We supply makers of orbital welding systems. They need a welding head that clamps onto a fixed pipe from the side, carries a TIG torch round it and feeds filler wire. Each buyer pairs the head with its own power source, controller, cooler, wire feeder and hose set, so our connections must suit theirs. Fitters carry the head round workshops and sites, work in gloves, and change pipe size several times a day. Heat, spatter and grinding dust are normal; rain is not.

This is a premium tool: weld quality and quick repair matter more than price. We expect to sell 150 a year. Processes and suppliers are open.

The head must take 2.4 mm tungsten, 0.8 and 1.0 mm wire, a 14 mm hose bundle, a 5 mm wire liner, two 6 mm leads and a 4 × 6 mm argon hose.

| Need | Target or limit |
|---|---|
| Pipe outside diameter | 20 to 89 mm |
| Travel speed at the pipe | 60 to 180 mm/min |
| Turn, either way | 360° plus 5° overlap |
| Automatic arc-height correction | ±3 mm on every pipe |
| Movement across the seam | ±12 mm |
| Torch tilt for fillets | 45° either way, pipe from 76 mm |
| Pipe centring | within 1 mm |
| Current | 200 A at 60% duty |
| Supplies | 24 V; water at 4 bar |
| Load at the torch | 0.5 kg |
| Hose pull, without slipping on the pipe | 60 N |
| Lifting load | 190 N |
| Hand load on the clamping control | 200 N |
| Straight pipe needed beside the weld | 180 mm |
| Swing radius, without hoses | 180 mm |
| Length along the pipe | 380 mm |
| Mass without cables | 7.5 kg |

---

**What the brief turns into**

Pipe radius varies by 34.5 mm. The fastest turn is on 20 mm pipe: 180 / (π × 20) = 2.9 rpm. The slowest is on 89 mm pipe: 0.21 rpm. A 60 N hose pull acts 123 mm from the axis, giving 7.4 N m. About 1.5 kg of off-centre parts at 80 mm adds 1.2 N m. I rate the orbit at 10 N m and hold the driver to that, because of the jaws' grip.

**1. An open C that never closes**

The rotor is a Ø230 × 5 mm plate with a 91 mm throat, so 89 mm pipe passes the plate with 1 mm each side; the hose clamp on its post leaves 0.5 mm. A hinged ring would close the gear, but its two joints would cross the mesh every turn and disturb travel speed. I keep the gap and drive around it.

The 160-tooth, module 1 ring lacks 74° of its circle. One output gear would lose it, so two stand 82° apart, linked by two idlers and a middle gear. Eight ball-bearing rollers run in a track in the ring; at least five always guide it. Phenolic strips take end thrust, with ramps where the ring's ends arrive.

The motor gives 16 rpm and 4.5 N m. Its 32-tooth pinion gives 5:1, hence 3.2 rpm. At 90% efficiency the pinion needs 2.2 N m. An acetal coupling piece with a Ø11 neck is the cheap part meant to break if someone forces the rotor, but it gives at about 11 N m; the neck must be thinned to protect the 4.5 N m gearhead.

**2. Hoses wind; nothing slides**

Rotary joints for water, argon and 200 A would allow endless turning, which nobody needs. The range is ±370°, and the hoses wind on two Ø7 steel posts. At 60 N on the tip, bending is 60 × 116.5 / 33.7 = 207 MPa, about 350 MPa with the notch of the 0.8 mm fillet, against some 900 MPa yield in quenched and tempered 42CrMo4.

**3. One slide drive, used twice**

A single arc slide for all pipes would need 34.5 + 6 = 40.5 mm of stroke. Instead, tungsten stick-out and wire height are coarse hand settings, and the slide has 32 mm. It stands at 4 mm on the smallest pipe and 26 mm on the largest. The same stroke gives the weave ±16 mm.

Each drive has an M6 × 1 screw, a brass nut and a 9 mm profile rail. The motor lies beside the screw, joined by equal gears; in line it would add 54 mm to the module. At 60 N the screw needs 60 N × 2.7 mm × 0.29 = 0.047 N m; the motor gives 0.08. At 720 rpm the slide moves 12 mm/s. The screw locks itself, so there is no brake.

If the torch presses on the pipe at the 120 N peak, the force acts 73.5 mm to one side of the arc screw and, at the weave's end, 76 mm in front of it. The carriage sees 8.8 and 9.1 N m, together 17.9 against a rating of 18.6, which is a thin margin and leaves out the weight of arm, weave module and torch. That must be added, and the peak lowered if the sum then passes 18.6. Tilted outward, the torch has a longer lever, so for fillets the driver is held to the rated 60 N. Each buyer gets this limit and the orbit's with the plugs' pin list.

**4. Clamping by one stroke**

A knob on a spindle with right- and left-hand threads centres the jaws. Tightening by knob alone would take 2 × 1,300 N × 1.04 mm = 2.7 N m before channel friction, too much for gloved fingers on Ø31. So the knob only presets size. Ball plungers give it four clicks a turn, and it is set eight clicks past first touch. Without them it could stand half a turn off, which shifts the pipe by an estimated 0.35 to 0.65 mm and on 89 mm pipe can take it past the 1 mm limit. A lever turns an eccentric which, with an idle twin, pushes a bar onto the jaws' tails and stops 5° past centre.

The jaw arms are the springs, so a small size error does not lock the lever. At 1.3 kN, bending is 1,300 × 47.5 / 132 = 470 MPa. The vee is 19 mm long, as 22 mm would need 181 mm of straight pipe for fillets. Its middle lies 4.5 mm behind the arm's, which adds about 38 MPa of shear by twisting it. Hardened 420 stainless, which yields at about 1,350 MPa, carries this.

Outer jaws take 57 to 89 mm pipe; screwed-in inner jaws take 20 to 57 mm. The clamp gives as it tightens, so the vees start 1.5 mm nearer the pivots than the rotor axis.

**5. A short, cooled torch**

A 150 mm tungsten would carry the back cap past the swing limit. Cut to 75 mm, it lets the cap end 127.5 mm from the axis, or 159.5 mm with the slide fully out. Water crosses the brass torch body behind the collet. The gas lens seats on that body metal to metal, passing current and heat. Holder and tilt cap are phenolic laminate, for insulation.

**6. Making 150 a year**

- Housing, frames, gear and arc covers and handle are milled 6061. Castings would need tooling and would still need the bores machined. Many pocket corners have 3.2 or 4.2 mm radii for ordinary cutters.
- Clamp block, rotor plate and torch arm are milled 7075, for strength in thin sections.
- The orbit's train gears and pinion are hobbed 16MnCr5, hardened and ground. The ring is hobbed 42CrMo4.
- Eccentrics are turned, case-hardened and ground, because needles run directly on them.
- Lever, post discs and index tab are laser-cut stainless.
- Torch fittings and the wire nozzle are turned copper or brass.
- Bought: gearmotors, rails, bearings, pins, ball plungers, switches, regulators, connectors, unions, gas cup, screen, electrode and fasteners.

**7. Cables and hoses**

A clamp on one post grips the bundle, liner and both slide leads. The weave lead crosses to the moving arm in a clear loop, then lies in a groove under it. Each slide has its own plug. The orbit motor and home switch leave through the rear grip. A shrunk sleeve covers the live unions.

**Order of assembly**

1. Press pins, rollers and bearings into the housing; bond in the home switch, and one wear strip each in housing and cover.
2. Lay in ring and timed gears; fit cover and handle.
3. Build spindle, ball plungers, jaws, eccentrics and lever into the clamp block; bolt it on.
4. Bond a regulator to the motor's end; fit coupling piece, motor and grip.
5. Screw on the rotor plate, then the arc frame.
6. Build the weave module on its arm; fit it to the arc carriage, then add the arc drive and covers.
7. Fit torch, wire guide, posts and hoses.

**Service**

- Four flange screws and the home switch's in-line plug release the motor for a new coupling piece.
- Tungsten, collet, cup and wire nozzle change without opening a slide.
- One screw releases each inner jaw.

**Check against the brief**

| Target | Verdict |
|---|---|
| Pipe 20 to 89 mm | Met, but with only 0.5 mm beside the hose clamp at 89 mm |
| Tungsten, wire, hoses, leads | Met; bores 2.5 and 1.2 mm, clamp slots 14, 6, 5 and 6 mm wide, argon barb 4.6 mm |
| Buyers' connections | M6 × 0.75 unions and M16 plugs, to be checked with each buyer |
| Travel speed | Top met, 3.2 rpm; smoothness at 0.21 rpm to be tested |
| Turn | Met, ±370° |
| Arc correction | Met; least travel left is 4 mm |
| Across the seam | Met, ±16 mm |
| Tilt | Swing met, ±45°; wire-guide clearance missed toward the head with the arc slide low, elsewhere to be tested |
| Centring | Estimated 0.15 to 0.5 mm with the knob set right, and up to 0.5 + 0.65 / 2 = 0.83 mm with it a quarter turn off; to be tested |
| 200 A, 60% | To be tested for temperature |
| 24 V; water at 4 bar | 24 V met; encoders and limit switches need 5 V, which regulators on the slide boards and in the grip make from it; water pressure to be tested |
| Torch load | Met; 5 N, or 20 N with all 1.5 kg of off-centre parts, against 60 N rated |
| Hose pull | Post met; grip missed on 20 mm pipe when the head stands sideways, by an estimated 0.5 N m, or 1.9 N m with the knob a quarter turn short, and to be tested on other pipe |
| Lifting load | Met; handle bar 190 × 75 / 8 / 32.7 = 54 MPa, or 109 MPa with pinned ends, against about 275 MPa yield |
| Clamping hand load | Lever met, 113 MPa at its root against about 205 MPa yield; eccentric not shown: if the jaws jam, its Ø8.7 mm groove sees 200 × 170 / 129 = 264 MPa in torsion, to be worked out with bending and notch |
| Pipe changes in gloves | Not shown; wire height and inner jaws need hex keys, to be tried in gloves or changed to thumb screws |
| Straight pipe | Met with the torch upright, 156 mm at weave end; met for fillets only if the head is set with the seam 4 mm on its side of the weave's middle, which keeps ±12 mm: tilted away from the head, the torch needs up to 198 mm at weave end, and there 198 − 20 = 178 mm |
| Swing radius | Met, 159.5 mm |
| Length | Met without the grip's plug, 341 mm; about 366 mm with the torch tilted at weave end, where a straight plug adds 33 mm and misses at 399 mm, so the grip socket must be turned to the side, as the motor leaves only 8 mm to sink it |
| Mass | Met at an estimated 6.75 kg, above the 6 kg aimed for; weigh the first |
| Premium price | Not costed |

**A grip that can slip**

The model that follows doesn't have the higher clamping load that is named here. This holds up its release.

- On 20 mm pipe the jaws hold 4 × 775 N × 0.35 × 10 mm = 10.9 N m. That exceeds the hose's 7.4 N m and the 10 N m to which the driver is held, but would not hold against a 15 N m peak. With the knob a quarter turn short, they hold only 10.9 × 1.75 / 2 = 9.5 N m, and a jammed rotor can turn the head. When the head stands sideways, its own weight, an estimated 60 mm off the axis, adds 6.75 × 9.81 × 0.06 = 4.0 N m, which is 0.5 N m more than the margin over the hose, or 1.9 N m more with the knob a quarter turn short. The driver's limit stands on every pipe, as the smooth outer jaws hold 57 mm pipe with only about 4 × 775 N × 0.2 × 28.5 mm = 17.7 N m. The inner jaws must be loaded to 1.9 kN: with the knob a quarter turn short, 1.74 kN still holds 10.9 × 1.74 / 1.3 = 14.6 N m, against 10 + 4.0. Those 0.6 N m rest on guessed friction, so a jammed rotor must be tried on 20 and 57 mm pipe. The load takes 2 × 1.9 / 1.3 = 2.9 turns of the knob past first touch instead of 2, so the lever must swing 80°, as 70° would open the jaws only 18 mm for 20 mm pipe, and the inner vees must start at least 0.9 / 0.5 × 0.35 = 0.6 mm nearer the pivots. Jaw stress, lever effort and centring must then be worked out again. So must the idle eccentric's start: with the lever open it would stand 15° instead of 25° from in line with its twin, where the bar could turn it the wrong way.

**Trade-offs still open**
- Tilted 30° or more toward the head, the wire guide can meet the arc cover when that slide is at 12 mm or less. Fillets on 76 mm pipe therefore need long stick-out. Cover or guide must be cut back until they clear.
- The gear room has a narrow gap, not a seal, so dust means periodic cleaning. As dust and spatter are normal here, it needs a wiper, and the arc cover's open slots a mesh.

design.py (build123d, millimetres) builds the pieces and their assembly, and ends with product, the parts list, where each made piece names the folder of its shop programs. Its other words: bodies: what moves as one, the first standing still; joins: how the copies of a body hold; joints: a tree, each at 0 in the pose drawn; stops: copies that meet at the end of a range; loops: pins that close a linkage; couples: gears, screws, belts and cables; followers: pushed along until they touch; springs: their two ends; cables: drawn only; order: each copy with the way it comes from, and how far; show: about six seconds of the product at work; stands: false if it is held, hung or bolted down; mounted: what a wall, door or bench holds; yearly: how many are made in a year; spec: the ratings, loads, sizes and flows of such a product; drives: what moves each axis; tools: tool points with their payload. Part 1 of 4:

FILE: design.py
"""Open-frame orbital TIG welding head for pipe of 20 to 89 mm, with arc-height slide, weave slide and wire guide.

Pieces are drawn as seen along the pipe: X right, Y up, Z out of the rotor's face, which is Z = 0.
"""
from math import acos, asin, atan2, cos, degrees, hypot, pi, radians, sin, sqrt, tan

from build123d import *


def polar(r, angle, centre=(0, 0)):
    return centre[0] + r * cos(radians(angle)), centre[1] + r * sin(radians(angle))


def pairs(*spots):
    """Each spot and its twin on the left."""
    return [(side * x, y) for x, y in spots for side in (1, -1)]


def turned_by(spot, angle):
    return polar(hypot(*spot), degrees(atan2(spot[1], spot[0])) + angle)


def on(z, spots):
    return [(x, y, z) for x, y in spots]


# ---------------------------------------------------------------- sizes
RIGHT, LEFT, UP, DOWN, FRONT, REAR = (1, 0, 0), (-1, 0, 0), (0, 1, 0), (0, -1, 0), (0, 0, 1), (0, 0, -1)
PITCH = {2.5: 0.45, 3: 0.5, 4: 0.7, 5: 0.8, 6: 1, 8: 1.25}
CLEAR = {2.5: 2.9, 3: 3.4, 4: 4.5, 5: 5.5}
COUNTERBORE = {2.5: 5, 3: 6, 4: 8, 5: 10}
LEAD_IN, SINK = 0.3, 3.2
K5, SEAT_M5, N7 = 0.006, {4: 0.008, 8: 0.009}, 0.01  # what a shaft stands over a bearing's bore, and what a housing is bored under its outer ring
PRESS, PIN_SEAT, DOWEL_SEAT = 0.03, 5, 4  # what a hole is reamed under its pin, and how deep it is; every pin is pressed to the floor of its hole
GEAR_CUP, JOURNAL_CUP, CAM_CUP, NEEDLE_WALL = (6, 10, 8), (10, 14, 10), (22, 28, 10), 0.5  # needle bearings HK0608, HK1010 and HK2210: bore, outside, length
JOURNAL_BORE, CAM_BORE = JOURNAL_CUP[1] - 0.03, CAM_CUP[1] - 0.02  # a drawn cup takes its size from its seat: R6 in light alloy, N6 in steel
AXIS_HEIGHT = 127.3
THROAT = 91
ORBIT_POSE, SLIDE_ANGLE, WEAVE_ANGLE = -4, 45, 30

# housing, cover and handle
HOUSING_R, HOUSING_BORE_R, HOUSING_TOP = 91, 57, 161
HOUSING_SHOULDER, HOUSING_CROWN = (87, 107), 56
COVER_FRONT, COVER_BACK, ROOM_FLOOR, HOUSING_BACK = -6, -11, -21, -27
HOUSING_MID = (COVER_BACK + HOUSING_BACK) / 2
MOTOR_AT = (0, 137)
COVER_SCREWS = pairs((37, 152), (14.5, 151.5), (14.5, 122.5), (77, 104), *[polar(86.4, a) for a in (20, -18, -54)])
HANDLE_FOOT, HANDLE_WINDOW, HANDLE_KNEE, HANDLE_H, HANDLE_BAR, HANDLE_SEAT = 53, 37.5, 14, 38, 3.5, 8
HANDLE_SCREWS = [(x, HOUSING_TOP, HOUSING_MID) for x in (45, -45)]

# orbit gearing, module 1
RING_TEETH, TRAIN_TEETH, PINION_TEETH, BACKLASH = 160, 36, 32, 0.08
GEAR_BACK, GEAR_W, RING_W = ROOM_FLOOR + 0.5, 8.9, 9
GEAR_PIN_D, GEAR_SHOULDER, GEAR_HOLES, GEAR_HOLE_D = GEAR_CUP[0], 0.6, [polar(10.8, 60 * k) for k in range(6)], 6.5
RING_BORE_R, RING_HUB_R = 56, 70
RING_END = 16.5 * 360 / RING_TEETH  # the ring ends in the middle of a tooth gap
TRACK_R, TRACK_W, TRACK_DEPTH = 67, 13.15, 5.6
ROLLERS = [polar(TRACK_R, 90 + a) for a in range(-126, 127, 36)]
HOME_SWITCH, HOME_L, HOME_FACE = polar(TRACK_R, 82), 6, GEAR_BACK + TRACK_DEPTH - 0.5  # it senses to 1 mm
HOME_LEAD, HOME_GROOVE, HOME_PLUG, MAGNET = (HOME_SWITCH[0], 122), (5.5, 3), (6, 22), (4, 2)
LEAD_COVER_W, LEAD_COVER_T, LEAD_COVER_END, LEAD_COVER_SEAT = 9, 1, 113, HOUSING_BACK + 1.1
STRIP_R, STRIP_W, STRIP_T, STRIP_ARC, STRIP_SEAT = 76, 4, 1.5, 270, 1.08
RAMP_L, RAMP_H, RING_LEAD_IN, RING_LEAD_ANGLE, RING_LEAD_R = 10, 0.6, 0.6, 30, (72, 84)  # the strips' tips lie under the floor, and the ring's ends ride up on them
MIDDLE_AT = (0, MOTOR_AT[1] - (PINION_TEETH + TRAIN_TEETH) / 2)
IDLER_AT = polar(TRAIN_TEETH, -12.3, MIDDLE_AT)  # this angle times the two output gears to the ring
OUTPUT_R, IDLER_R = (RING_TEETH + TRAIN_TEETH) / 2, hypot(*IDLER_AT)
OUTPUT_AT = polar(OUTPUT_R, degrees(atan2(IDLER_AT[1], IDLER_AT[0]) - acos((IDLER_R**2 + OUTPUT_R**2 - TRAIN_TEETH**2) / (2 * IDLER_R * OUTPUT_R))))
TRAIN = [OUTPUT_AT, IDLER_AT, MIDDLE_AT, (-IDLER_AT[0], IDLER_AT[1]), (-OUTPUT_AT[0], OUTPUT_AT[1])]

# motor and grip
FLANGE_W, FLANGE_T, FLANGE_PILOT, SPIGOT_L = 48, 5, 40, 8
FLANGE_SCREWS = [(x, MOTOR_AT[1] + y) for x in (19, -19) for y in (19, -19)]
MOTOR_L, MOTOR_SCREWS = 109, [polar(13, 45 + 90 * k) for k in range(4)]
GRIP_D, GRIP_WALL, GRIP_BORE, GRIP_SEAT_L, GRIP_L, GRIP_CAP_T = 44, 2.5, 40, SPIGOT_L + 0.5, 130, 3
SHAFT_D, SHAFT_FLAT = 8, 3
COUPLING_D, HUB_L, HUB_BACKS, HUB_SCREW_AT = 20, 11, (-27.5, -57), 3.5
TONGUE_W, TONGUE_H, TONGUE_LEAD_IN, SHEAR_D, SHEAR_L, SHEAR_BLEND = 5, 3, 0.6, 11, 3.5, 1.5
SHEAR_HALF = (HUB_BACKS[0] - HUB_BACKS[1]) / 2 - HUB_L - 0.1

# clamp, behind the housing
JAW_FRONT, JAW_T = HOUSING_BACK - 0.2, 10
JAW_BACK = JAW_FRONT - JAW_T
JAW_MID = JAW_FRONT - JAW_T / 2
BLOCK_FRONT = JAW_BACK - 0.2
JOURNAL_D, CAM_D, CUP_SEAT, RUN_OUT = JOURNAL_CUP[0] - 0.01, CAM_CUP[0] - 0.01, JOURNAL_CUP[2] + 0.2, 1.3
BLOCK_DECK, CHANNEL_FLOOR, BLOCK_BACK, CHANNEL_BACK = BLOCK_FRONT - 11, -56, -59, -68
SPINDLE_Y, SPINDLE_Z, CHANNEL_W, CHANNEL_END, CHANNEL_WALL, CHANNEL_BLEND = 74, -47.5, 14, 80, 12, 2
SPINDLE_END, SPINDLE_PLATE_T, SPINDLE_PLATE_SCREW, SPINDLE_RELIEF, SPINDLE_FLAT = 104, 5, 13, (11, 15), 2.5
BLOCK_SCREWS, BLOCK_DOWELS = pairs((29, 152), (80, 47)), pairs((22, 145))
CARRIAGE_AT, CARRIAGE_IN, CARRIAGE_OUT, NUT_WINDOW = 54, -11, 26, (6, 22)
CARRIAGE_TRAVEL = CARRIAGE_AT + CARRIAGE_IN
NUT_W, NUT_PLAY, NUT_LEAD_IN = 13, 0.05, 0.5
NUT_AT, NUT_L = CARRIAGE_AT + NUT_WINDOW[0], NUT_WINDOW[1] - NUT_WINDOW[0] - NUT_PLAY
TRUNNION_D, JAW_HUB_R, JAW_TAIL, JAW_TAIL_END, NOSE_AT, NOSE_R = 10, 10, 7, 30, (25, 9), 10
VEE_SLOPE, VEE_X, VEE_L, VEE_BLEND, OUTER_HALF, OUTER_BACK = 33, -2, 19, 3, 25, 15  # the outer jaws take pipe of 57 to 89 mm
VEE_RISE = 1.5  # the clamp gives away from the pivots as it is shut, and so brings the pipe onto the rotor's axis at the torch
VEE_Y = VEE_RISE - SPINDLE_Y
INNER_HALF, INNER_JAW_T, JAW_TOOTH, FIRST_TOOTH = 17, 10, 1, 3  # the inner jaws take 20 to 57 mm
SPRING_X, SPRING_FOOT, SPRING_TOP, JAW_SPRING_D, JAW_SPRING_WIRE, JAW_SPRING_FREE = 19, 3, 15, 5, 0.7, 18
ECCENTRICS, THROW, BAR_DROP, BAR_H, BAR_END, BAR_EYE = pairs((46, 124)), 5.5, 26, 14, 84, 17
LEVER_SWING, OVER_CENTRE = 70, 5
CAM_Z = JAW_BACK - 0.1, JAW_FRONT + 0.1
CRANK_OPEN = -90 + OVER_CENTRE - LEVER_SWING
BAR_AT = polar(THROW, CRANK_OPEN, (0, ECCENTRICS[0][1]))
JAW_OPEN, JAW_SHUT = [degrees(asin((y - BAR_DROP - SPINDLE_Y - NOSE_R) / hypot(*NOSE_AT)) - atan2(NOSE_AT[1], NOSE_AT[0])) for y in (BAR_AT[1], ECCENTRICS[0][1] - THROW)]
LEVER_AT, LEVER_FRONT, LEVER_T, LEVER_ROOT, LEVER_HUB_R = ECCENTRICS[1], -49, 12, 6, 10
LEVER_PIN_D, LEVER_PIN_L, LEVER_STOP_L, LEVER_STOP_SEAT = 4, 18, 20, 9
LEVER_STOPS = [(LEVER_AT[0] + x, LEVER_AT[1] + y) for x, y in ((LEVER_ROOT + 3, 14), turned_by((-LEVER_ROOT - 3, 14), LEVER_SWING))]
KNOB_D, KNOB_T, KNOB_NECK, KNOB_L, KNOB_SCREW = 31, 10.5, 15, 46, 12
KNOB_AT = CHANNEL_END + SPINDLE_PLATE_T + 0.05
KNOB_PLUNGER, CLICK_R = (3, 4), 5.5  # a ball plunger in each spindle plate gives the knobs four clicks a turn

# rotor
ROTOR_R, ROTOR_BORE_R, ROTOR_T = 115, 55, 5
RING_SCREWS = [polar(65, a) for a in (-30, 30, 70, 110, 150, 210)]
RING_DOWELS = [polar(65, a) for a in (50, 130)]
POSTS, POST_D, POST_L, POST_FLAT = pairs((51, -94.5)), 7, 118, 3
POST_COLLAR, POST_BLEND, POST_THREAD, POST_RELIEF = (10, 1.5), 0.8, (6, 0.75), 1.1  # the foot screws into the rotor plate
POST_DISC_D, POST_DISC_T, POST_DISC_OFFSET, POST_DISC_WAYS = 26, 2, 8.5, (-6, 214)
HOSE_CLAMP_Z, HOSE_CLAMP_X, HOSE_CLAMP_Y, HOSE_LID_T, HOSE_LID_CHAMFER = (14, 76), (-16.5, 25), -22.5, 4, 1.5
HOSE_SLOTS = [(60, 14), (45, 6), (36, 5), (27, 6)]  # height and width: bundle, cable, liner, cable
HOSE_GRIP = 0.92  # the slots' depth as a share of their width, so that the lid grips
HOSE_LID_SCREWS = [(8, HOSE_CLAMP_Y, z) for z in (18.5, 71.5)]
HOSE_CLAMP_SET_SCREWS = [(0, y, z) for x, y, z in HOSE_LID_SCREWS]  # under the lid

# In the slides' frame Y is the torch's axis, pointing away from the pipe.
GUIDE_FROM, GUIDE_TO, GUIDE_R, GUIDE_WALL, GUIDE_RIM_R, GUIDE_H, GUIDE_RIM_T, GUIDE_BLEND = 73, 106, 101, 6, 124, 30, 5, 5
GUIDE_SCREWS = [polar(GUIDE_R + GUIDE_WALL / 2, a) for a in (GUIDE_FROM + 5, GUIDE_TO - 5)]
TAB_AT, TAB_WAY, TAB_T = (-45.5, 99.5), 25, 1

# the drive that both slides share, about the lead screw; the gears lie toward +z
STROKE, ROOM_HALF, DECK_T, SLIDE_TEETH = 32, 29.5, 7.5, 17
NUT_HALF, NUT_THREAD, NUT_SIDE = ROOM_HALF - STROKE / 2, 16, 5  # the nut's ends meet the decks
DECK_TOP = ROOM_HALF + DECK_T
SLIDE_MOTOR_SCREWS = [polar(8.5, 45 + 90 * k, (SLIDE_TEETH, 0)) for k in range(4)]
SLIDE_MOTOR_L, MOTOR_PILOT, SLIDE_SHAFT_FLAT, MOTOR_SLOTS, LEAD_RELIEF = 54, 12.05, 1.5, (0, -90), (25.5, 28.5)
KEEPER_AT, GEAR_HUB_D, GEAR_HUB_L, SLIDE_GEAR_W, GEAR_SCREW_AT = polar(9.2, -100), 11, 5, 4, 2.7
RAIL_L, RAIL_W, RAIL_H, RAIL_HOLES = 72, 9, 10, (-20, 20)
RUNNER_L, RUNNER_W, RUNNER_HOLES, RUNNER_GRIP = 39.9, 20, [(x, y) for x in (-8, 8) for y in (-7.5, 7.5)], 3.3
BOARD_L, BOARD_W, BOARD_T, BOARD_HOLE, SWITCH_AT = 73, 22, 1.6, 33.5, (STROKE / 2 + 6.5, 4.2)
PLUNGER_TRAVEL, PLUNGER_PRESSED, SWITCH_LEG, SWITCH_PITCH = 2.1, 1.4, 3.5, 5.08  # at the hard stop it is 0.6 past its trip
BOARD_PLUGS, PLUG_REACH, PLUG_WIRES = [(-8, 3), (20, 4)], 5.5, BOARD_T + 2.3  # side-entry plugs on the outer face, for the driver's lead and the motor's
REGULATOR, REGULATOR_AT = (5, 2), (6, -6)  # side and height, and its place between the plugs of a slide board
LOOP_GROMMET, GROMMET_T, LOOP_D = (8, 6, 11), 1.5, 6  # hole, bore and flange

# arc-height module
ARC_X, ARC_TOP_END, ARC_BEND, ARC_H, ARC_WALL, ARC_CHAMFER = (60, 99), 38, -49, 62, 2, 2
ARC_SLOTS, ARC_SLOT_W, ARC_SLOT_DEPTH, ARC_MOUTH = [21 - 8.25 * k for k in range(6)], 3.5, 19, 5
ARC_MID, ARC_SCREW, ARC_MOTOR_WAY, ARC_RAIL, ARC_BOARD = -2, (73.5, 34), 51, (69.5, 18.5), (90, 25)
ARC_RUNNER, ARC_FLOOR, ARC_WALL_H, RAIL_GROOVE, RUNNER_TOP = ARC_MID - STROKE / 2, 4, 25, 1.5, ARC_RAIL[1] + RUNNER_W / 2 + 0.5
ARC_FRAME_SCREWS, ARC_FRAME_DOWELS = [(84, -24), (84, 20)], [(84, -13), (84, 9)]
ARC_COVER_SCREW, ARC_SIDE_SCREW = (80.5, ARC_MID + BOARD_HOLE), (ARC_MID - BOARD_HOLE, 6)
ARC_WIRE_WAY, ARC_LEAD_Z = (72, 52), 13
ARC_BLOCK_X, ARC_BLOCK_Y, ARC_BLOCK_H = (52.5, ARC_RAIL[0] - RAIL_H), (-21, 8), 38
BRACKET_Y, BRACKET_H, BRACKET_FOOT_X, BRACKET_FOOT_H = (-30, 31), RUNNER_TOP + 1, 49.5, 16
ARC_BLOCK_SCREWS, ARC_BLOCK_SINK, BRACKET_SCREW, BRACKET_DOWELS = [(56, ARC_RUNNER), (56, -2)], 1.8, (54.5, 18.5), [(56, 4.5), (54.5, 27.5)]
PLUG_AT, PLUG_WAY, PLUG_HEIGHTS, PLUG_BOX_END = (57, -77), -140, (45, 17), 11
PLUG_BOX_SCREWS, PLUG_BOX_WINDOW = [(62.5, -77.5), (90, -52.5)], ((78, 92.5), 4.6, 8)

# arm and weave module; the module's own frame is turned by WEAVE_ANGLE
ARM_BACK, ARM_FRONT = 3, 8
STUD_AT, STUD_D, STUD_HEAD, STUD_HEAD_H, STUD_THREAD = (-98.5, 21), 5, 10.5, 9, 6
STUD_SLOT, STUD_PLAY = 6, 0.3  # the rail alone guides the arm; the stud only catches its far end when it is knocked
CABLE_BAR_SCREWS, ARM_GROOVE_Y, ARM_GROOVE_W, ARM_WIRE_IN = [(40, 53), (40, 63.5)], 58.25, 4.5, (49, 57)
CABLE_BAR_T, ARM_GROOVE_DEPTH = 2.5, 2.8  # the bar grips a lead of 3
WEAVE_END, WEAVE_IN, WEAVE_RIB, WEAVE_OUT, WEAVE_TOP = -67, 35, 65, 78, 84
CAP_X, CAP_IN, CAP_H, CAP_WALL, CAP_EDGE = (-61, 0), 39, 11.5, 2, 3
WEAVE_MID = WEAVE_TOP - DECK_TOP
WEAVE_SCREW, WEAVE_MOTOR_WAY, WEAVE_RAIL, WEAVE_BOARD = (-30.5, 54.5), 145, (-12.5, 43), (-18, 69.5)
WEAVE_FRAME_SCREWS, WEAVE_WIRE_WAY = [(-54, 44), (-9, 58), (-50, 68)], (-5.5, WEAVE_BOARD[1] + PLUG_WIRES)
CAP_TOP_SCREW, CAP_SIDE_SCREW, CAP_END_SCREW, CAP_SCREW_Z = (-5.5, 59), -41, 58.5, 89
SHELL_SCREWS = [(-50, WEAVE_OUT, z) for z in (12, WEAVE_TOP - 3)]
NOSE_X, NOSE_Y = 2, (WEAVE_RAIL[1] + RAIL_H, 62)
SHELL_Z, SHELL_LEGS, SHELL_BEND_R = (ARM_FRONT + 0.3, WEAVE_TOP - 0.2), (WEAVE_RIB + 0.4, CAP_IN + 0.4), 2
SHELL_SLOT = (NOSE_Y[1] + 1, WEAVE_MID - 30, WEAVE_MID + 30)
TORCH_ARM_X, TORCH_ARM_STEP = (0.5, 7), 75
TORCH_ARM_SCREW = TORCH_ARM_X[1], sum(NOSE_Y) / 2, WEAVE_MID

# torch; its round parts are drawn along their own z, at their distance from the pipe's axis
TORCH_Z, HOLDER_T, HOLDER_X, HOLDER_Y, LUG_X, LUG_Y = 94, 28, (-30, 20), (57, 77), 27, (52, 61.5)
BOSS_D, BOSS_TOP = 19, 79.5
TILT_Y, TILT_PIN_D, TILT_PIN_L, TILT_RANGE, TILT_CAP_END, TILT_GAP = 67, 10, 11.5, 45, -18, 1
TILT_FACE, TILT_STOP_R, TILT_STOP_D, TILT_STOP_L, TILT_GROOVE = HOLDER_X[0] - 0.1, 8, 3, 8, 2.4
TILT_NECK_X, TILT_NECK_D, TILT_NECK_W, INSERT = -24, 8, 3.5, (4.6, 5)  # the screws pass on either side of the pin's neck, so that the slackened torch stays on
TILT_SCREWS = [(TILT_NECK_X, HOLDER_Y[1], TORCH_Z + s * (TILT_NECK_D / 2 + 1.6)) for s in (-1, 1)]
BODY_X, BODY_Y, BODY_W, WATER_Z = (-12, 11), (62, 75), 23.6, 8
PORT_Y = sum(BODY_Y) / 2
TUBE_D, TUBE_BORE, TUBE_SEAT, TUBE_L, WATER_CROSS, BARB_D, BARB_L = 5, 3, 4, 42, -8.5, 4.6, 10
NIPPLE_L, NIPPLE_THREAD, NIPPLE_THREAD_L, NIPPLE_RELIEF, NIPPLE_CONE, UNION_AF, UNION_L = 27, (6, 0.75), 7, 1.5, 4.5, 8, 16
SLEEVE_WALL, SLEEVE = 0.8, [(20.6, 69.3, 11.6, 24, 3), (29, 71.5, 16, 24, 3), (38, 71.5, 16, 24, 3), (51, 72, 16, 23.4, 5), (66, 73.6, 17, 17.2, 8.3)]  # x, y, height, width and corner, inside
CUP_D, CUP_TOP, CUP_MOUTH, LENS_D, LENS_FOOT, LENS_NECK = 32, 50.5, 24, 24, 38, 16
LENS_SHOULDER, LENS_TOP, M10_RELIEF = CUP_TOP - 0.2, PORT_Y - 1, 1.4
COLLET_TIP, COLLET_L, ELECTRODE_D, ELECTRODE_L = 45, 25, 2.4, 75
COLLET_BORE = 2.5  # passes an ISO 6848 electrode of 2.4 at its upper limit
COLLET_SLIT, BACK_CAP_BORE, BACK_CAP_THREAD, STEM_END = (0.5, 12), 103, 14, 89
SEAL_BORE, O_RING, O_RING_GROOVE, O_RING_ROOT, SEAL_LAND = 11, (8.5, 1.5), (76.7, 78.7), 8.6, 0.5
BACK_CAP_FOOT, BACK_CAP_NECK, BACK_CAP_END = O_RING_GROOVE[1] + SEAL_LAND, 90, 127.5
GAS_HOLES = [polar(3.2, 45 + 90 * k) for k in range(4)]

# wire guide
GUIDE_PIN_Y, GUIDE_POST_X, GUIDE_POST_Y = 57, (LUG_X, 35), (53, 60.5)
GUIDE_ROD_X, GUIDE_ROD_D, GUIDE_ROD_L, GUIDE_ROD_SEAT, GUIDE_LOCK_Y = sum(GUIDE_POST_X) / 2, 5, 24, 6, 49  # for small pipe the block slides down this rod
GUIDE_BLOCK_X, GUIDE_BLOCK_FOOT, GUIDE_BLOCK_T, GUIDE_BLOCK_SEAT = (LUG_X + 0.2, 45), 29, 18, TORCH_Z + 4
GUIDE_SCREW, GUIDE_SLOT, GUIDE_NOTCH, GUIDE_PIN_R, GUIDE_PIN_SCREW = (40, 34.5), 7, 5, 2.48, LUG_X - 4.5
WIRE_AT, WIRE_WAY, WIRE_TUBE_D, WIRE_TUBE_X, NOZZLE_L, NOZZLE_BORE = (42.5, 26), 19, 5, (-16.5, 22), 17.5, 1.2
WIRE_TUBE_BORE, NOZZLE_THROAT, NOZZLE_MOUTH = (3.2, 10), (1.5, -8), 2.1  # diameter and start of the wider bores
LINER_COUPLING_X, LINER_SCREWS, LINER_AF = (14, 30), (18.5, 25.5), 10

# ---------------------------------------------------------------- frames
HEAD = Pos(0, 0, AXIS_HEIGHT) * Rot(90, 0, 0)
ROTOR = HEAD * Rot(0, 0, ORBIT_POSE)
SLIDE = ROTOR * Rot(0, 0, SLIDE_ANGLE)
WEAVE = SLIDE * Rot(0, 0, WEAVE_ANGLE)
TORCH = SLIDE * Pos(0, 0, TORCH_Z) * Rot(-90, 0, 0)
WIRE = SLIDE * Pos(*WIRE_AT, TORCH_Z) * Rot(0, 0, WIRE_WAY)
HOSE_CLAMP = ROTOR * Pos(*POSTS[0]) * Rot(0, 0, 45)
ARC_DRIVE = Plane((ARC_SCREW[0], ARC_MID, ARC_SCREW[1]), (cos(radians(ARC_MOTOR_WAY)), 0, sin(radians(ARC_MOTOR_WAY))), DOWN)
ARC_RAIL_SEAT = Plane((ARC_RAIL[0], ARC_MID, ARC_RAIL[1]), UP, LEFT)
ARC_BOARD_SEAT = Plane((ARC_BOARD[0], ARC_MID, ARC_BOARD[1]), UP, RIGHT)
WEAVE_DRIVE = Plane((*WEAVE_SCREW, WEAVE_MID), (*polar(1, WEAVE_MOTOR_WAY), 0), FRONT)
WEAVE_RAIL_SEAT = Plane((*WEAVE_RAIL, WEAVE_MID), FRONT, UP)
WEAVE_BOARD_SEAT = Plane((*WEAVE_BOARD, WEAVE_MID), REAR, UP)
PLUG_OUT = (*polar(1, PLUG_WAY), 0)
DRIVES = [SLIDE * ARC_DRIVE.location, WEAVE * WEAVE_DRIVE.location]
RAILS = [SLIDE * ARC_RAIL_SEAT.location, WEAVE * WEAVE_RAIL_SEAT.location]
BOARDS = [SLIDE * ARC_BOARD_SEAT.location, WEAVE * WEAVE_BOARD_SEAT.location]
RUNNERS = [RAILS[0] * Pos(-STROKE / 2, 0, 0), RAILS[1]]
SLIDE_GEARS = [drive * Pos(x, 0, DECK_TOP) for drive in DRIVES for x in (0, SLIDE_TEETH)]
FLANGE = HEAD * Pos(*MOTOR_AT, BLOCK_BACK)
GRIP = FLANGE * Pos(0, 0, -FLANGE_T)
SPINDLE_ENDS = [HEAD * Pos(0, SPINDLE_Y, SPINDLE_Z) * Rot(0, 90, 0) * Rot(flip, 0, 0) for flip in (0, 180)]
JAWS = [HEAD * Pos(s * CARRIAGE_AT, SPINDLE_Y) * Rot(0, 0, s * JAW_OPEN) for s in (1, -1)]
VEES = [jaw * Pos(s * VEE_X, VEE_Y, JAW_FRONT - VEE_L / 2) * Rot(0, 0, 90 - s * 90) for s, jaw in zip((1, -1), JAWS)]
PORTS = [SLIDE * Plane((BODY_X[1] - TUBE_SEAT, PORT_Y, TORCH_Z + s * WATER_Z), UP, RIGHT).location for s in (-1, 0, 1)]


# ---------------------------------------------------------------- features
def facing(point, out):
    """The place of a hole or screw whose mouth is at point and looks along out."""
    return Location(Plane(origin=point, z_dir=out))


def within(plane, points):
    return [tuple(plane.from_local_coords(p)) for p in points]


def outline(*corners):
    """A face through corners (x, y), rounded where a third number gives a radius."""
    if sum(a[0] * b[1] - b[0] * a[1] for a, b in zip(corners, corners[1:] + corners[:1])) < 0:
        corners = corners[::-1]
    face = Face(Wire.make_polygon([c[:2] for c in corners]))
    for x, y, r in (c for c in corners if len(c) == 3):
        face = face.fillet_2d(r, [face.vertices().sort_by_distance((x, y, 0))[0]])
    return face


def symmetric(*side):
    return outline(*side, *[(-c[0], *c[1:]) for c in side[::-1]])


def near(sketch, spots):
    return [sketch.vertices().sort_by_distance((x, y, 0))[0] for x, y in spots]


def layer(face, z0, z1, mode=Mode.ADD, plane=Plane.XY):
    extrude(plane.offset(z0) * face, amount=z1 - z0, dir=plane.z_dir, mode=mode)


def block(x, y, z, mode=Mode.ADD):
    with Locations((sum(x) / 2, sum(y) / 2, sum(z) / 2)):
        Box(abs(x[1] - x[0]), abs(y[1] - y[0]), abs(z[1] - z[0]), mode=mode)


def spun(*profile, mode=Mode.ADD):
    """Revolves a profile of (radius, z) about Z."""
    revolve(Plane.XZ * outline(*profile), Axis.Z, mode=mode)


def hole(points, out, *steps):
    """Holes whose wall runs through the steps (diameter, depth)."""
    wall = [(0, 0), *[(d / 2, -z) for d, z in steps], (0, -steps[-1][1])]
    cutter = Solid.revolve(Plane.XZ * outline(*wall), 360, Axis.Z)
    add([facing(p, out) * cutter for p in points], mode=Mode.SUBTRACT)


def drill(points, out, d, depth):
    hole(points, out, (d, 0), (d, depth))


def seat(points, out, d, depth):
    """A reamed or bored hole with a lead-in."""
    hole(points, out, (d + 2 * LEAD_IN, 0), (d, LEAD_IN), (d, depth))


def tap(points, out, d, depth, pitches=3):
    """A blind thread, drilled some pitches deeper."""
    core, deep = d - PITCH[d], depth + pitches * PITCH[d]
    hole(points, out, (d, 0), (d, depth), (core, depth), (core, deep))


def counterbore(points, out, d, sink, depth):
    hole(points, out, (COUNTERBORE[d], 0), (COUNTERBORE[d], sink), (CLEAR[d], sink), (CLEAR[d], depth))


def countersink(points, out, d, depth):
    hole(points, out, (2.24 * d, 0), (CLEAR[d], (2.24 * d - CLEAR[d]) / 2), (CLEAR[d], depth))


def open_slot(x, y, width, reach):
    """A slot that is round about (x, y) and runs out along Y."""
    return Pos(x, y + reach / 2) * Rot(0, 0, 90) * outline(*[(a * (abs(reach) + width) / 2, b * width / 2, width / 2 - 0.01) for a, b in ((-1, -1), (1, -1), (1, 1), (-1, 1))])


def gear_face(teeth):
    """Module 1, 20 degrees, with a tooth on +X."""
    pitch, root, tip = teeth / 2, teeth / 2 - 1.25, teeth / 2 + 1
    base = pitch * cos(radians(20))
    start = max(base, root)

    def half(r):
        roll = acos(min(base / r, 1))
        return degrees((pi / 2 - BACKLASH) / teeth + tan(radians(20)) - radians(20) - tan(roll) + roll)

    edges = []
    for k in range(teeth):
        a, step = k * 360 / teeth, 360 / teeth
        for side in (-1, 1):
            edges.append(Edge.make_three_point_arc(*[polar(r, a + side * half(r)) for r in (start, (start + tip) / 2, tip)]))
            if start > root:
                edges.append(Edge.make_line(polar(root, a + side * half(start)), polar(start, a + side * half(start))))
        edges.append(Edge.make_three_point_arc(*[polar(tip, a + s * half(tip)) for s in (-1, 0, 1)]))
        edges.append(Edge.make_three_point_arc(*[polar(root, a + t) for t in (half(start), step / 2, step - half(start))]))
    return Face(Wire(edges))


def meshed(phase, teeth, at, other_teeth, other_at):
    """The angle at which a gear stands when it meshes with one that stands at phase."""
    line = degrees(atan2(other_at[1] - at[1], other_at[0] - at[0]))
    return (line + 180 + (180 + (line - phase) * teeth) / other_teeth) % (360 / other_teeth)


def horseshoe(bore_r):
    """The outline that housing and cover share."""
    with BuildSketch() as plan:
        Circle(HOUSING_R)
        (x, y), crown = HOUSING_SHOULDER, HOUSING_CROWN
        add(outline((HOUSING_R, 0), (x, y, 40), (crown, HOUSING_TOP), (-crown, HOUSING_TOP), (-x, y, 40), (-HOUSING_R, 0)))
        Circle(bore_r, mode=Mode.SUBTRACT)
        Rectangle(THROAT, ROTOR_R, align=(Align.CENTER, Align.MAX), mode=Mode.SUBTRACT)
        fillet(near(plan, pairs((THROAT / 2, -sqrt(HOUSING_R**2 - THROAT**2 / 4)))), 4)
    return plan.sketch


def strip_face(width):
    with BuildSketch() as plan:
        SlotArc(Edge.make_three_point_arc(*[polar(STRIP_R, 90 + s * STRIP_ARC / 2) for s in (-1, 0, 1)]), width)
    return plan.sketch


def strip_tips():
    """At each tip of a wear strip, a plane whose X runs out along the strip and whose Y is up."""
    return [Plane(Plane((*polar(STRIP_R, a), 0), (*polar(1, a + s * 90), 0), FRONT).location * Pos(STRIP_W / 2, 0, STRIP_T) * Rot(90, 0, 0)) for s in (-1, 1) for a in [90 + s * STRIP_ARC / 2]]


def drive_seats(drive, board, motor_way, far_deck):
    """What a slide's frame needs for lead screw, motor and board; the motor's shaft comes in through a slot."""
    out = tuple(drive.z_dir)
    hole(within(drive, [(0, 0, DECK_TOP)]), out, (13.6, 0), (13, LEAD_IN), (13, 5), (10, 5), (10, DECK_T))
    seat(within(drive, [(0, 0, -ROOM_HALF - far_deck)]), tuple(-drive.z_dir), 9, far_deck)  # the far bearing is pressed to the screw's shoulder, and floats in here
    drill(within(drive, [(SLIDE_TEETH, 0, DECK_TOP)]), out, MOTOR_PILOT, DECK_T)
    layer(Pos(SLIDE_TEETH, 0) * Rot(0, 0, motor_way) * outline((0, -2.5), (22, -2.5), (22, 2.5), (0, 2.5)), ROOM_HALF, DECK_TOP, Mode.SUBTRACT, drive)
    drill(within(drive, on(DECK_TOP, SLIDE_MOTOR_SCREWS)), out, CLEAR[2.5], DECK_T)
    drill(within(drive, on(DECK_TOP, [KEEPER_AT])), out, 3, DECK_T)
    tap(within(board, on(0, pairs((BOARD_HOLE, 0)))), tuple(board.z_dir), 2.5, 5)


# ---------------------------------------------------------------- housing and orbit drive
def make_housing():
    with BuildPart() as housing:
        layer(horseshoe(HOUSING_BORE_R), HOUSING_BACK, COVER_BACK)
        with BuildSketch(Plane.XY.offset(ROOM_FLOOR)):
            Circle(RING_TEETH / 2 + 1.7)
            with Locations(*TRAIN):
                Circle(TRAIN_TEETH / 2 + 1.7)
            with Locations(MOTOR_AT):
                Circle(PINION_TEETH / 2 + 1.7)
            add(outline((0, 0), *TRAIN))
        extrude(amount=COVER_BACK - ROOM_FLOOR, mode=Mode.SUBTRACT)
        layer(strip_face(STRIP_W + 0.5), ROOM_FLOOR - STRIP_SEAT, ROOM_FLOOR, Mode.SUBTRACT)
        with BuildSketch(Plane.XY.offset(ROOM_FLOOR)):  # bosses under the rollers' inner rings
            with Locations(*ROLLERS):
                Circle(3.25)
        extrude(amount=GEAR_BACK - ROOM_FLOOR)
        seat(on(GEAR_BACK, ROLLERS), FRONT, 4 - PRESS, PIN_SEAT)
        seat(on(ROOM_FLOOR, TRAIN), FRONT, GEAR_PIN_D - PRESS, PIN_SEAT)
        hole(on(ROOM_FLOOR, [MOTOR_AT]), FRONT, (16.6 - N7, 0), (16 - N7, LEAD_IN), (16 - N7, 5), (13, 5), (13, 6))
        tap(on(COVER_BACK, COVER_SCREWS), FRONT, 3, 7.5)
        tap(HANDLE_SCREWS, UP, 5, 10)
        seat(on(HOUSING_BACK, ECCENTRICS), REAR, JOURNAL_BORE, CUP_SEAT)
        tap(on(HOUSING_BACK, BLOCK_SCREWS), REAR, 4, 10)
        seat(on(HOUSING_BACK, BLOCK_DOWELS), REAR, 4 - PRESS, PIN_SEAT)
        layer(Pos(*HOME_SWITCH) * Face(Wire.make_circle(3.5)), ROOM_FLOOR, HOME_FACE - 1)
        drill(on(HOME_FACE - 1, [HOME_SWITCH]), FRONT, 4.1, HOME_FACE - 1 - HOUSING_BACK)
        for width, depth in (HOME_GROOVE, (LEAD_COVER_W + 0.3, LEAD_COVER_SEAT - HOUSING_BACK)):  # way for the home switch's lead, and the seat of its cover
            with BuildSketch(Plane.XY.offset(HOUSING_BACK)):
                SlotCenterPoint((HOME_LEAD[0], (HOME_SWITCH[1] + HOME_LEAD[1]) / 2), HOME_LEAD, width)
            extrude(amount=depth, mode=Mode.SUBTRACT)
    return housing.part


def make_lead_cover():
    """Keeps jaw and toggle bar off the home switch's lead"""
    with BuildPart() as cover:
        with BuildSketch():
            SlotCenterPoint((HOME_LEAD[0], (HOME_SWITCH[1] + LEAD_COVER_END) / 2), (HOME_LEAD[0], LEAD_COVER_END), LEAD_COVER_W)
        extrude(amount=LEAD_COVER_T)
    return cover.part


def make_gear_cover():
    with BuildPart() as cover:
        layer(horseshoe(RING_HUB_R + 0.6), COVER_BACK, COVER_FRONT)
        counterbore(on(COVER_FRONT, COVER_SCREWS), FRONT, 3, SINK, 5)
        layer(strip_face(STRIP_W + 0.5), COVER_BACK, COVER_BACK + STRIP_SEAT, Mode.SUBTRACT)
        seat(on(COVER_BACK, TRAIN), REAR, GEAR_PIN_D + 0.03, 3.5)
        seat(on(COVER_BACK, [MOTOR_AT]), REAR, 9 - N7, 4.1)
    return cover.part


def make_handle():
    top = HOUSING_TOP + HANDLE_H
    with BuildPart() as handle:
        side = [(HANDLE_WINDOW, top - HANDLE_BAR, 3.2), (HANDLE_WINDOW, HOUSING_TOP), (HANDLE_FOOT, HOUSING_TOP),
                (HANDLE_FOOT, HOUSING_TOP + HANDLE_KNEE, 5), (HANDLE_WINDOW + 1.5, top, 3)]
        layer(symmetric(*side), HOUSING_BACK, COVER_BACK)
        counterbore([(x, top, z) for x, y, z in HANDLE_SCREWS], UP, 5, HANDLE_H - HANDLE_SEAT, HANDLE_H)
    return handle.part


def make_ring_gear():
    end = [polar(r, RING_END - 90) for r in (THROAT / 2 / sin(radians(RING_END)), ROTOR_R)]
    with BuildPart() as ring:
        layer(gear_face(RING_TEETH), GEAR_BACK, GEAR_BACK + RING_W)
        spun((0, GEAR_BACK + RING_W), (RING_HUB_R, GEAR_BACK + RING_W), (RING_HUB_R, -ROTOR_T), (0, -ROTOR_T))
        drill([(0, 0, 0)], FRONT, 2 * RING_BORE_R, -HOUSING_BACK)
        with BuildSketch(Plane.XY.offset(GEAR_BACK)):  # the rollers' track
            Circle(TRACK_R + TRACK_W / 2)
            Circle(TRACK_R - TRACK_W / 2, mode=Mode.SUBTRACT)
        extrude(amount=TRACK_DEPTH, mode=Mode.SUBTRACT)
        side = [(THROAT / 2, 0), *end]
        layer(symmetric(*side), HOUSING_BACK, 0, Mode.SUBTRACT)
        tap(on(-ROTOR_T, RING_SCREWS), FRONT, 3, 7)
        seat(on(-ROTOR_T, RING_DOWELS), FRONT, 3 - PRESS, DOWEL_SEAT)
        drill(on(GEAR_BACK + TRACK_DEPTH, [HOME_SWITCH]), REAR, MAGNET[0] + 0.1, MAGNET[1])
        run = RING_LEAD_IN / tan(radians(RING_LEAD_ANGLE))
        for s in (1, -1):  # both faces of both ends have a lead-in for the wear strips
            across = Plane.XZ.rotated((0, 0, s * RING_END))
            for z, up in ((GEAR_BACK, 1), (GEAR_BACK + RING_W, -1)):
                layer(outline((-s * run, z), (s * run, z), (-s * run, z + 2 * up * RING_LEAD_IN)), *RING_LEAD_R, Mode.SUBTRACT, across)
    return ring.part


def make_train_gear():
    with BuildPart() as gear:
        layer(gear_face(TRAIN_TEETH), 0, GEAR_W)
        seat([(0, 0, GEAR_W)], FRONT, GEAR_CUP[1] - N7, GEAR_W - GEAR_SHOULDER)
        drill([(0, 0, GEAR_W)], FRONT, GEAR_CUP[1] - 1, GEAR_W)
        drill(on(GEAR_W, GEAR_HOLES), FRONT, GEAR_HOLE_D, GEAR_W)
    return gear.part


def make_drive_pinion():
    r, nose, top, tail = SHAFT_D / 2, COVER_BACK + 3.9, GEAR_BACK + RING_W, HUB_BACKS[0] - HUB_L + TONGUE_H + 0.5
    stub, journal = (4 + SEAT_M5[4]) / 2, (SHAFT_D + SEAT_M5[SHAFT_D]) / 2
    with BuildPart() as pinion:
        spun((0, nose), (1.7, nose), (stub, nose - 0.3), (stub, COVER_BACK), (2.75, COVER_BACK), (2.75, top), (5, top), (5, ROOM_FLOOR), (journal, ROOM_FLOOR),
             (journal, HOUSING_BACK), (r - 0.01, HOUSING_BACK), (r - 0.01, tail + 0.5), (r - 0.5, tail), (0, tail))
        layer(gear_face(PINION_TEETH), GEAR_BACK, top)
        block((SHAFT_FLAT, SHAFT_D), (-SHAFT_D, SHAFT_D), (tail, HUB_BACKS[0] - 0.5), Mode.SUBTRACT)
    return pinion.part


def make_wear_strip():
    with BuildPart() as strip:
        layer(strip_face(STRIP_W), 0, STRIP_T)
        for tip in strip_tips():
            layer(outline((-RAMP_L, 0), (0, -RAMP_H), (0, 0)), -STRIP_W, STRIP_W, Mode.SUBTRACT, tip)
    return strip.part


def make_coupling_hub():
    r, side = COUPLING_D / 2, TONGUE_W / 2 + 0.03
    with BuildPart() as hub:
        spun((0, 0), (r, 0), (r, HUB_L - 0.5), (r - 0.5, HUB_L), (0, HUB_L))
        seat([(0, 0, 0)], REAR, SHAFT_D + 0.02, HUB_L)
        layer(symmetric((side, HUB_L - TONGUE_H), (side, HUB_L - TONGUE_LEAD_IN), (side + TONGUE_LEAD_IN, HUB_L)), -r, r, Mode.SUBTRACT, Plane.XZ)
        drill([(r, 0, HUB_SCREW_AT)], RIGHT, 4, r)
    return hub.part


def make_shear_piece():
    """The middle of an Oldham coupling. Its neck bears 8 MPa at 2.2 N m, which is the driver's limit; it gives at about 11 N m, when the rotor is forced round by hand."""
    r, neck, end = COUPLING_D / 2, SHEAR_D / 2, SHEAR_HALF + TONGUE_H - 0.2
    half = [(neck, SHEAR_L / 2, SHEAR_BLEND), (r, SHEAR_L / 2), (r, end), (0, end)]
    cheek = [(TONGUE_W / 2, SHEAR_HALF), (TONGUE_W / 2, end - TONGUE_LEAD_IN), (TONGUE_W / 2 - TONGUE_LEAD_IN, end), (r, end), (r, SHEAR_HALF)]
    with BuildPart() as piece:
        spun(*half, *[(c[0], -c[1], *c[2:]) for c in half[::-1]])
        for s in (1, -1):
            layer(outline(*[(s * x, z) for x, z in cheek]), -r, r, Mode.SUBTRACT, Plane.XZ)
            layer(outline(*[(s * y, -z) for y, z in cheek]), -r, r, Mode.SUBTRACT, Plane.YZ)
    return piece.part


def make_motor_flange():
    """Drawn about the motor's axis, from the clamp block's rear face."""
    back = -FLANGE_T - SPIGOT_L
    with BuildPart() as flange:
        with BuildSketch():
            RectangleRounded(FLANGE_W, FLANGE_W, 5)
        extrude(amount=-FLANGE_T)
        spun((0, 1.5), (FLANGE_PILOT / 2 - 0.02, 1.5), (FLANGE_PILOT / 2 - 0.02, 0), (GRIP_BORE / 2 - 0.05, 0), (GRIP_BORE / 2 - 0.05, back), (0, back))
        hole([(0, 0, back)], REAR, (21.65, 0), (21.05, LEAD_IN), (21.05, 2.5), (SHAFT_D + 4, 2.5), (SHAFT_D + 4, 15))
        counterbore(on(1.5, MOTOR_SCREWS), FRONT, 3, 7.5, 15)
        drill([(x, y - MOTOR_AT[1], 0) for x, y in FLANGE_SCREWS], FRONT, CLEAR[4], FLANGE_T)
        seat([(HOME_LEAD[0], HOME_LEAD[1] - MOTOR_AT[1], 1.5)], FRONT, 3, 15)
        for out in (RIGHT, LEFT):
            tap([(out[0] * GRIP_BORE / 2, 0, back + SPIGOT_L / 2)], out, 3, 5)
    return flange.part


def make_grip_tube():
    with BuildPart() as tube:
        Cylinder(GRIP_D / 2, GRIP_L, rotation=(0, 0, 90), align=(Align.CENTER, Align.CENTER, Align.MAX))
        drill([(0, 0, 0)], FRONT, GRIP_D - 2 * GRIP_WALL, GRIP_L)
        seat([(0, 0, 0)], FRONT, GRIP_BORE, GRIP_SEAT_L)
        seat([(0, 0, -GRIP_L)], REAR, GRIP_BORE, GRIP_SEAT_L)
        drill([(GRIP_D / 2, 0, z) for z in (-SPIGOT_L / 2, SPIGOT_L / 2 - GRIP_L)], RIGHT, CLEAR[3], GRIP_D)
    return tube.part


def make_grip_cap():
    r = GRIP_BORE / 2 - 0.05
    with BuildPart() as cap:
        spun((8, -GRIP_CAP_T), (GRIP_D / 2 - 1, -GRIP_CAP_T), (GRIP_D / 2, 1 - GRIP_CAP_T), (GRIP_D / 2, 0), (r, 0), (r, SPIGOT_L - 0.5),
             (r - 0.5, SPIGOT_L), (15, SPIGOT_L), (15, 2), (8, 2))  # M16 x 1 for the socket
        for out in (RIGHT, LEFT):
            drill([(out[0] * GRIP_BORE / 2, 0, SPIGOT_L / 2)], out, 3, 6)
    return cap.part


# ---------------------------------------------------------------- clamp
def make_clamp_block():
    low, high = (SPINDLE_Y + s * (CHANNEL_W / 2 + CHANNEL_WALL) for s in (-1, 1))
    lower, upper = low + CHANNEL_WALL, high - CHANNEL_WALL
    ear_x, ear_y = BLOCK_SCREWS[2]
    side = [(ear_x - 6, low, 5.5), (ear_x - 6, ear_y - 6, 5), (ear_x + 6, ear_y - 6, 5), (ear_x + 6, ear_y + 5), (CHANNEL_END, ear_y + 5, 5.2),
            (CHANNEL_END, high), (70, high, 5.2), (70, 128, 10), (40, HOUSING_TOP, 5)]
    with BuildPart() as clamp:
        layer(symmetric(*side), CHANNEL_BACK, HOUSING_BACK)
        block((-95, 95), (high, 170), (CHANNEL_BACK, BLOCK_BACK), Mode.SUBTRACT)
        with BuildSketch(Plane.XY.offset(BLOCK_FRONT)):  # room for jaws and toggle bar
            add(symmetric((ear_x - 6, 0), (ear_x - 6, low), (95, low), (95, 142), (22, 142, 6), (22, 116, 3)))
        extrude(amount=HOUSING_BACK - BLOCK_FRONT, mode=Mode.SUBTRACT)
        layer(outline((lower, BLOCK_FRONT), (lower, CHANNEL_FLOOR, CHANNEL_BLEND), (upper, CHANNEL_FLOOR, CHANNEL_BLEND), (upper, BLOCK_FRONT)), -95, 95, Mode.SUBTRACT, Plane.YZ)
        with BuildSketch(Plane.XY.offset(CHANNEL_BACK)):  # room for the lever, round the motor's boss
            add(outline((-95, high), (95, high), (95, 170), (-95, 170)))
            add(outline((-95, low), (95, low), (95, 0), (-95, 0)))
            with Locations(MOTOR_AT):
                RectangleRounded(FLANGE_W, FLANGE_W, 5, mode=Mode.SUBTRACT)
        extrude(amount=BLOCK_DECK - CHANNEL_BACK, mode=Mode.SUBTRACT)
        layer(outline((-34, high + 3, 6), (34, high + 3, 6), (34, 110, 6), (-34, 110, 6)), BLOCK_DECK, BLOCK_FRONT, Mode.SUBTRACT)
        hole(on(BLOCK_BACK, [MOTOR_AT]), REAR, (FLANGE_PILOT + 0.6, 0), (FLANGE_PILOT, LEAD_IN), (FLANGE_PILOT, 2), (COUPLING_D + 1, 2), (COUPLING_D + 1, HOUSING_BACK - BLOCK_BACK))
        tap(on(BLOCK_BACK, FLANGE_SCREWS), REAR, 4, 8.5)
        seat(on(HOUSING_BACK, [HOME_LEAD]), FRONT, HOME_PLUG[0] + 1, HOUSING_BACK - BLOCK_BACK)
        drill(on(HOUSING_BACK, BLOCK_SCREWS), FRONT, CLEAR[4], HOUSING_BACK - BLOCK_DECK)
        seat(on(HOUSING_BACK, BLOCK_DOWELS), FRONT, 4.02, 6)
        seat(on(BLOCK_FRONT, ECCENTRICS), FRONT, JOURNAL_BORE, CUP_SEAT)
        drill(on(BLOCK_FRONT, ECCENTRICS), FRONT, JOURNAL_CUP[0] + 1, BLOCK_FRONT - BLOCK_DECK)
        seat(on(BLOCK_DECK, LEVER_STOPS), REAR, 6 - PRESS, LEVER_STOP_SEAT)
        for out in (RIGHT, LEFT):
            tap([(out[0] * CHANNEL_END, SPINDLE_Y + s * SPINDLE_PLATE_SCREW, SPINDLE_Z) for s in (-1, 1)], out, 3, 6.5)
    return clamp.part


def make_spindle():
    """M8 right-hand toward +z, left-hand toward -z."""
    start, end = SPINDLE_RELIEF
    half = [(4, start), (3.1, start), (3.1, end), (4, end + 1), (4, CHANNEL_END - 0.85), (3.2, CHANNEL_END - 0.05), (2.98, CHANNEL_END - 0.05),
            (2.98, SPINDLE_END - 0.5), (2.5, SPINDLE_END), (0, SPINDLE_END)]
    with BuildPart() as spindle:
        spun(*half, *[(r, -z) for r, z in half[::-1]])
        for s in (1, -1):
            block((SPINDLE_FLAT, 4), (-4, 4), (s * (KNOB_AT + KNOB_SCREW - 4), s * (KNOB_AT + KNOB_SCREW + 4)), Mode.SUBTRACT)
    return spindle.part


def make_spindle_plate():
    with BuildPart() as plate:
        with BuildSketch():
            RectangleRounded(16, 2 * SPINDLE_PLATE_SCREW + 7, 3)
        extrude(amount=SPINDLE_PLATE_T)
        seat([(0, 0, SPINDLE_PLATE_T)], FRONT, 6, SPINDLE_PLATE_T)
        seat([(0, CLICK_R, SPINDLE_PLATE_T)], FRONT, KNOB_PLUNGER[0] - PRESS, KNOB_PLUNGER[1])
        drill([(0, s * SPINDLE_PLATE_SCREW, SPINDLE_PLATE_T) for s in (-1, 1)], FRONT, CLEAR[3], SPINDLE_PLATE_T)
    return plate.part


def make_knob():
    r, neck = KNOB_D / 2, KNOB_NECK / 2
    with BuildPart() as knob:
        spun((0, 0), (neck - 0.5, 0), (neck, 0.5), (neck, KNOB_L - KNOB_T), (r - 0.5, KNOB_L - KNOB_T), (r, KNOB_L - KNOB_T + 0.5),
             (r, KNOB_L - 1), (r - 1, KNOB_L), (0, KNOB_L))
        seat([(0, 0, 0)], REAR, 6, 21)
        hole(on(0, [polar(CLICK_R, 90 * k) for k in range(4)]), REAR, (2.2, 0), (0.6, 0.8))  # the ball clicks into these
        drill([(neck, 0, KNOB_SCREW)], RIGHT, 4, neck)
    return knob.part

def make_carriage():
    half = CHANNEL_W / 2 - 0.04
    with BuildPart() as carriage:
        block((CARRIAGE_IN, CARRIAGE_OUT), (-half, half), (CHANNEL_FLOOR + 0.05, BLOCK_FRONT))
        chamfer(carriage.edges().filter_by(Axis.X).group_by(Axis.Z)[0], CHANNEL_BLEND)  # clears the channel's round corners
        block(NUT_WINDOW, (-half, half), (CHANNEL_FLOOR, SPINDLE_Z + NUT_W / 2 + 0.1), Mode.SUBTRACT)
        with BuildSketch(Plane.XY.offset(BLOCK_FRONT)):
            Circle(TRUNNION_D / 2 - 0.03)
            with Locations((SPRING_X, 0)):  # the jaw spring stands on this lug
                Rectangle(2 * SPRING_FOOT + 2, 2 * SPRING_FOOT + 2)
        extrude(amount=JAW_T)
        drill([(CARRIAGE_OUT, 0, SPINDLE_Z)], RIGHT, 8.5, CARRIAGE_OUT - CARRIAGE_IN)
        for out in (UP, DOWN):
            drill([(SPRING_X, out[1] * (SPRING_FOOT + 1), JAW_MID)], out, 6, 1)
    return carriage.part


def make_spindle_nut():
    with BuildPart() as nut:
        with BuildSketch():
            RectangleRounded(NUT_W, NUT_W, 1)
        extrude(amount=NUT_L)
        chamfer(nut.faces().filter_by(Axis.Z).edges(), NUT_LEAD_IN)
        drill([(0, 0, NUT_L)], FRONT, 8, NUT_L)
    return nut.part


def make_outer_jaw(bore=TRUNNION_D):
    """Drawn about its pivot, from its front face."""
    bottom, low, high = VEE_X + INNER_JAW_T, VEE_Y - OUTER_HALF, VEE_Y + OUTER_HALF
    lip, ridge = bottom - OUTER_HALF * tan(radians(VEE_SLOPE)), 90 + degrees(atan2(NOSE_AT[1], NOSE_AT[0]))
    with BuildPart() as jaw:
        with BuildSketch():
            with Locations(NOSE_AT):
                Circle(NOSE_R)
            add(outline((0, JAW_TAIL), (JAW_TAIL_END, JAW_TAIL), (JAW_TAIL_END, 30), (0, 30)), mode=Mode.INTERSECT)
            add(outline((lip, high, 1), (-4.5, high + 6, 8), (-5, -10, 8), polar(JAW_HUB_R, 215), polar(JAW_HUB_R, ridge), polar(NOSE_R, ridge, NOSE_AT), (NOSE_AT[0], JAW_TAIL),
                        (13, JAW_TAIL, 3.2), (13, -4, 8), (5, -14, 16), (2.5, high + 2, 12), (OUTER_BACK, VEE_Y + 6, 3), (OUTER_BACK, VEE_Y - 6, 3), (lip + 6, low, 2), (lip, low, 1),
                        (bottom, VEE_Y, 4)))
            Circle(JAW_HUB_R)
        extrude(amount=-VEE_L)
        layer(outline((high, -VEE_L), (high, -JAW_T, VEE_BLEND), (30, -JAW_T), (30, -VEE_L)), -JAW_TAIL_END, JAW_TAIL_END + 1, Mode.SUBTRACT, Plane.YZ)
        seat([(0, 0, -JAW_T)], REAR, bore, JAW_T)
        drill([(OUTER_BACK, VEE_Y, -VEE_L / 2)], RIGHT, CLEAR[5], OUTER_BACK - bottom + 2)
        drill([(SPRING_X, JAW_TAIL, -JAW_T / 2)], DOWN, 5.5, SPRING_TOP - JAW_TAIL)
    return jaw.part


def make_left_outer_jaw(bore=TRUNNION_D):
    with BuildPart() as jaw:
        add(make_outer_jaw(bore))
        mirror(about=Plane.YZ, mode=Mode.REPLACE)
    return jaw.part


def make_inner_jaw():
    """Drawn about the bottom of its vee; it seats in the vee of the outer jaw. Its hard teeth run along the pipe, and keep the head from turning on it."""
    slope = tan(radians(VEE_SLOPE))
    teeth = [(-x * slope, y) for y in range(FIRST_TOOTH, INNER_HALF, JAW_TOOTH) for x in (y - JAW_TOOTH, y)]
    side = [*teeth, (teeth[-1][0], INNER_HALF), (INNER_JAW_T - INNER_HALF * slope, INNER_HALF, 2)]
    with BuildPart() as jaw:
        layer(outline(*side, (INNER_JAW_T, 0, 6), *[(c[0], -c[1], *c[2:]) for c in side[::-1]]), -VEE_L / 2, VEE_L / 2)
        drill([(INNER_JAW_T, 0, 0)], RIGHT, 5, INNER_JAW_T - teeth[0][0])
    return jaw.part


def jaw_spring_ends():
    return (SPRING_X, SPRING_FOOT), turned_by((SPRING_X, SPRING_TOP), JAW_OPEN)


def make_jaw_spring():
    (x0, y0), (x1, y1) = jaw_spring_ends()
    with BuildPart() as spring:
        with BuildSketch():
            Circle(JAW_SPRING_D / 2)
            Circle(JAW_SPRING_D / 2 - JAW_SPRING_WIRE, mode=Mode.SUBTRACT)
        extrude(amount=round(hypot(x1 - x0, y1 - y0) - 0.4, 1))
    return spring.part


def make_idle_eccentric(tail=BLOCK_DECK):
    """Journals and cam are the inner races of needle bearings; the wheel runs out in a round groove at each shoulder."""
    nose, r, (back, front) = HOUSING_BACK + CUP_SEAT - 0.2, JOURNAL_D / 2, CAM_Z
    root, blend = r - RUN_OUT / 2, RUN_OUT / 2 - 0.01
    grooves = [c for z in (front + RUN_OUT, back) for c in ((r, z), (root, z, blend), (root, z - RUN_OUT, blend), (r, z - RUN_OUT))]
    with BuildPart() as eccentric:
        spun((0, nose), (r - 0.5, nose), (r, nose - 0.5), *grooves, (r, tail + 0.5), (r - 0.5, tail), (0, tail))
        cam = outline((0, back), (CAM_D / 2, back), (CAM_D / 2, front - LEAD_IN), (CAM_D / 2 - LEAD_IN, front), (0, front))
        revolve(Pos(THROW, 0, 0) * (Plane.XZ * cam), Axis((THROW, 0, 0), FRONT))
    return eccentric.part


def make_lever_eccentric():
    with BuildPart() as eccentric:
        add(make_idle_eccentric(LEVER_FRONT - LEVER_T))
        way = (*polar(1, -CRANK_OPEN), 0)
        drill([(*polar(JOURNAL_D / 2, -CRANK_OPEN), LEVER_FRONT - LEVER_T / 2)], way, LEVER_PIN_D, JOURNAL_D)
    return eccentric.part


def make_toggle_bar():
    x = ECCENTRICS[0][0]
    with BuildPart() as bar:
        with BuildSketch(Plane.XY.offset(JAW_BACK)):
            add(symmetric((BAR_END, -BAR_DROP, 1), (BAR_END, 9 - BAR_DROP, 3), (x + BAR_EYE, -7, 5), (x + BAR_EYE, 0), (x - BAR_EYE, 0), (x - BAR_EYE, BAR_H - BAR_DROP, 5.5)))
            with Locations(*pairs((x, 0))):
                Circle(BAR_EYE)
        extrude(amount=JAW_T)
        seat(on(JAW_FRONT, pairs((x, 0))), FRONT, CAM_BORE, JAW_T)
    return bar.part
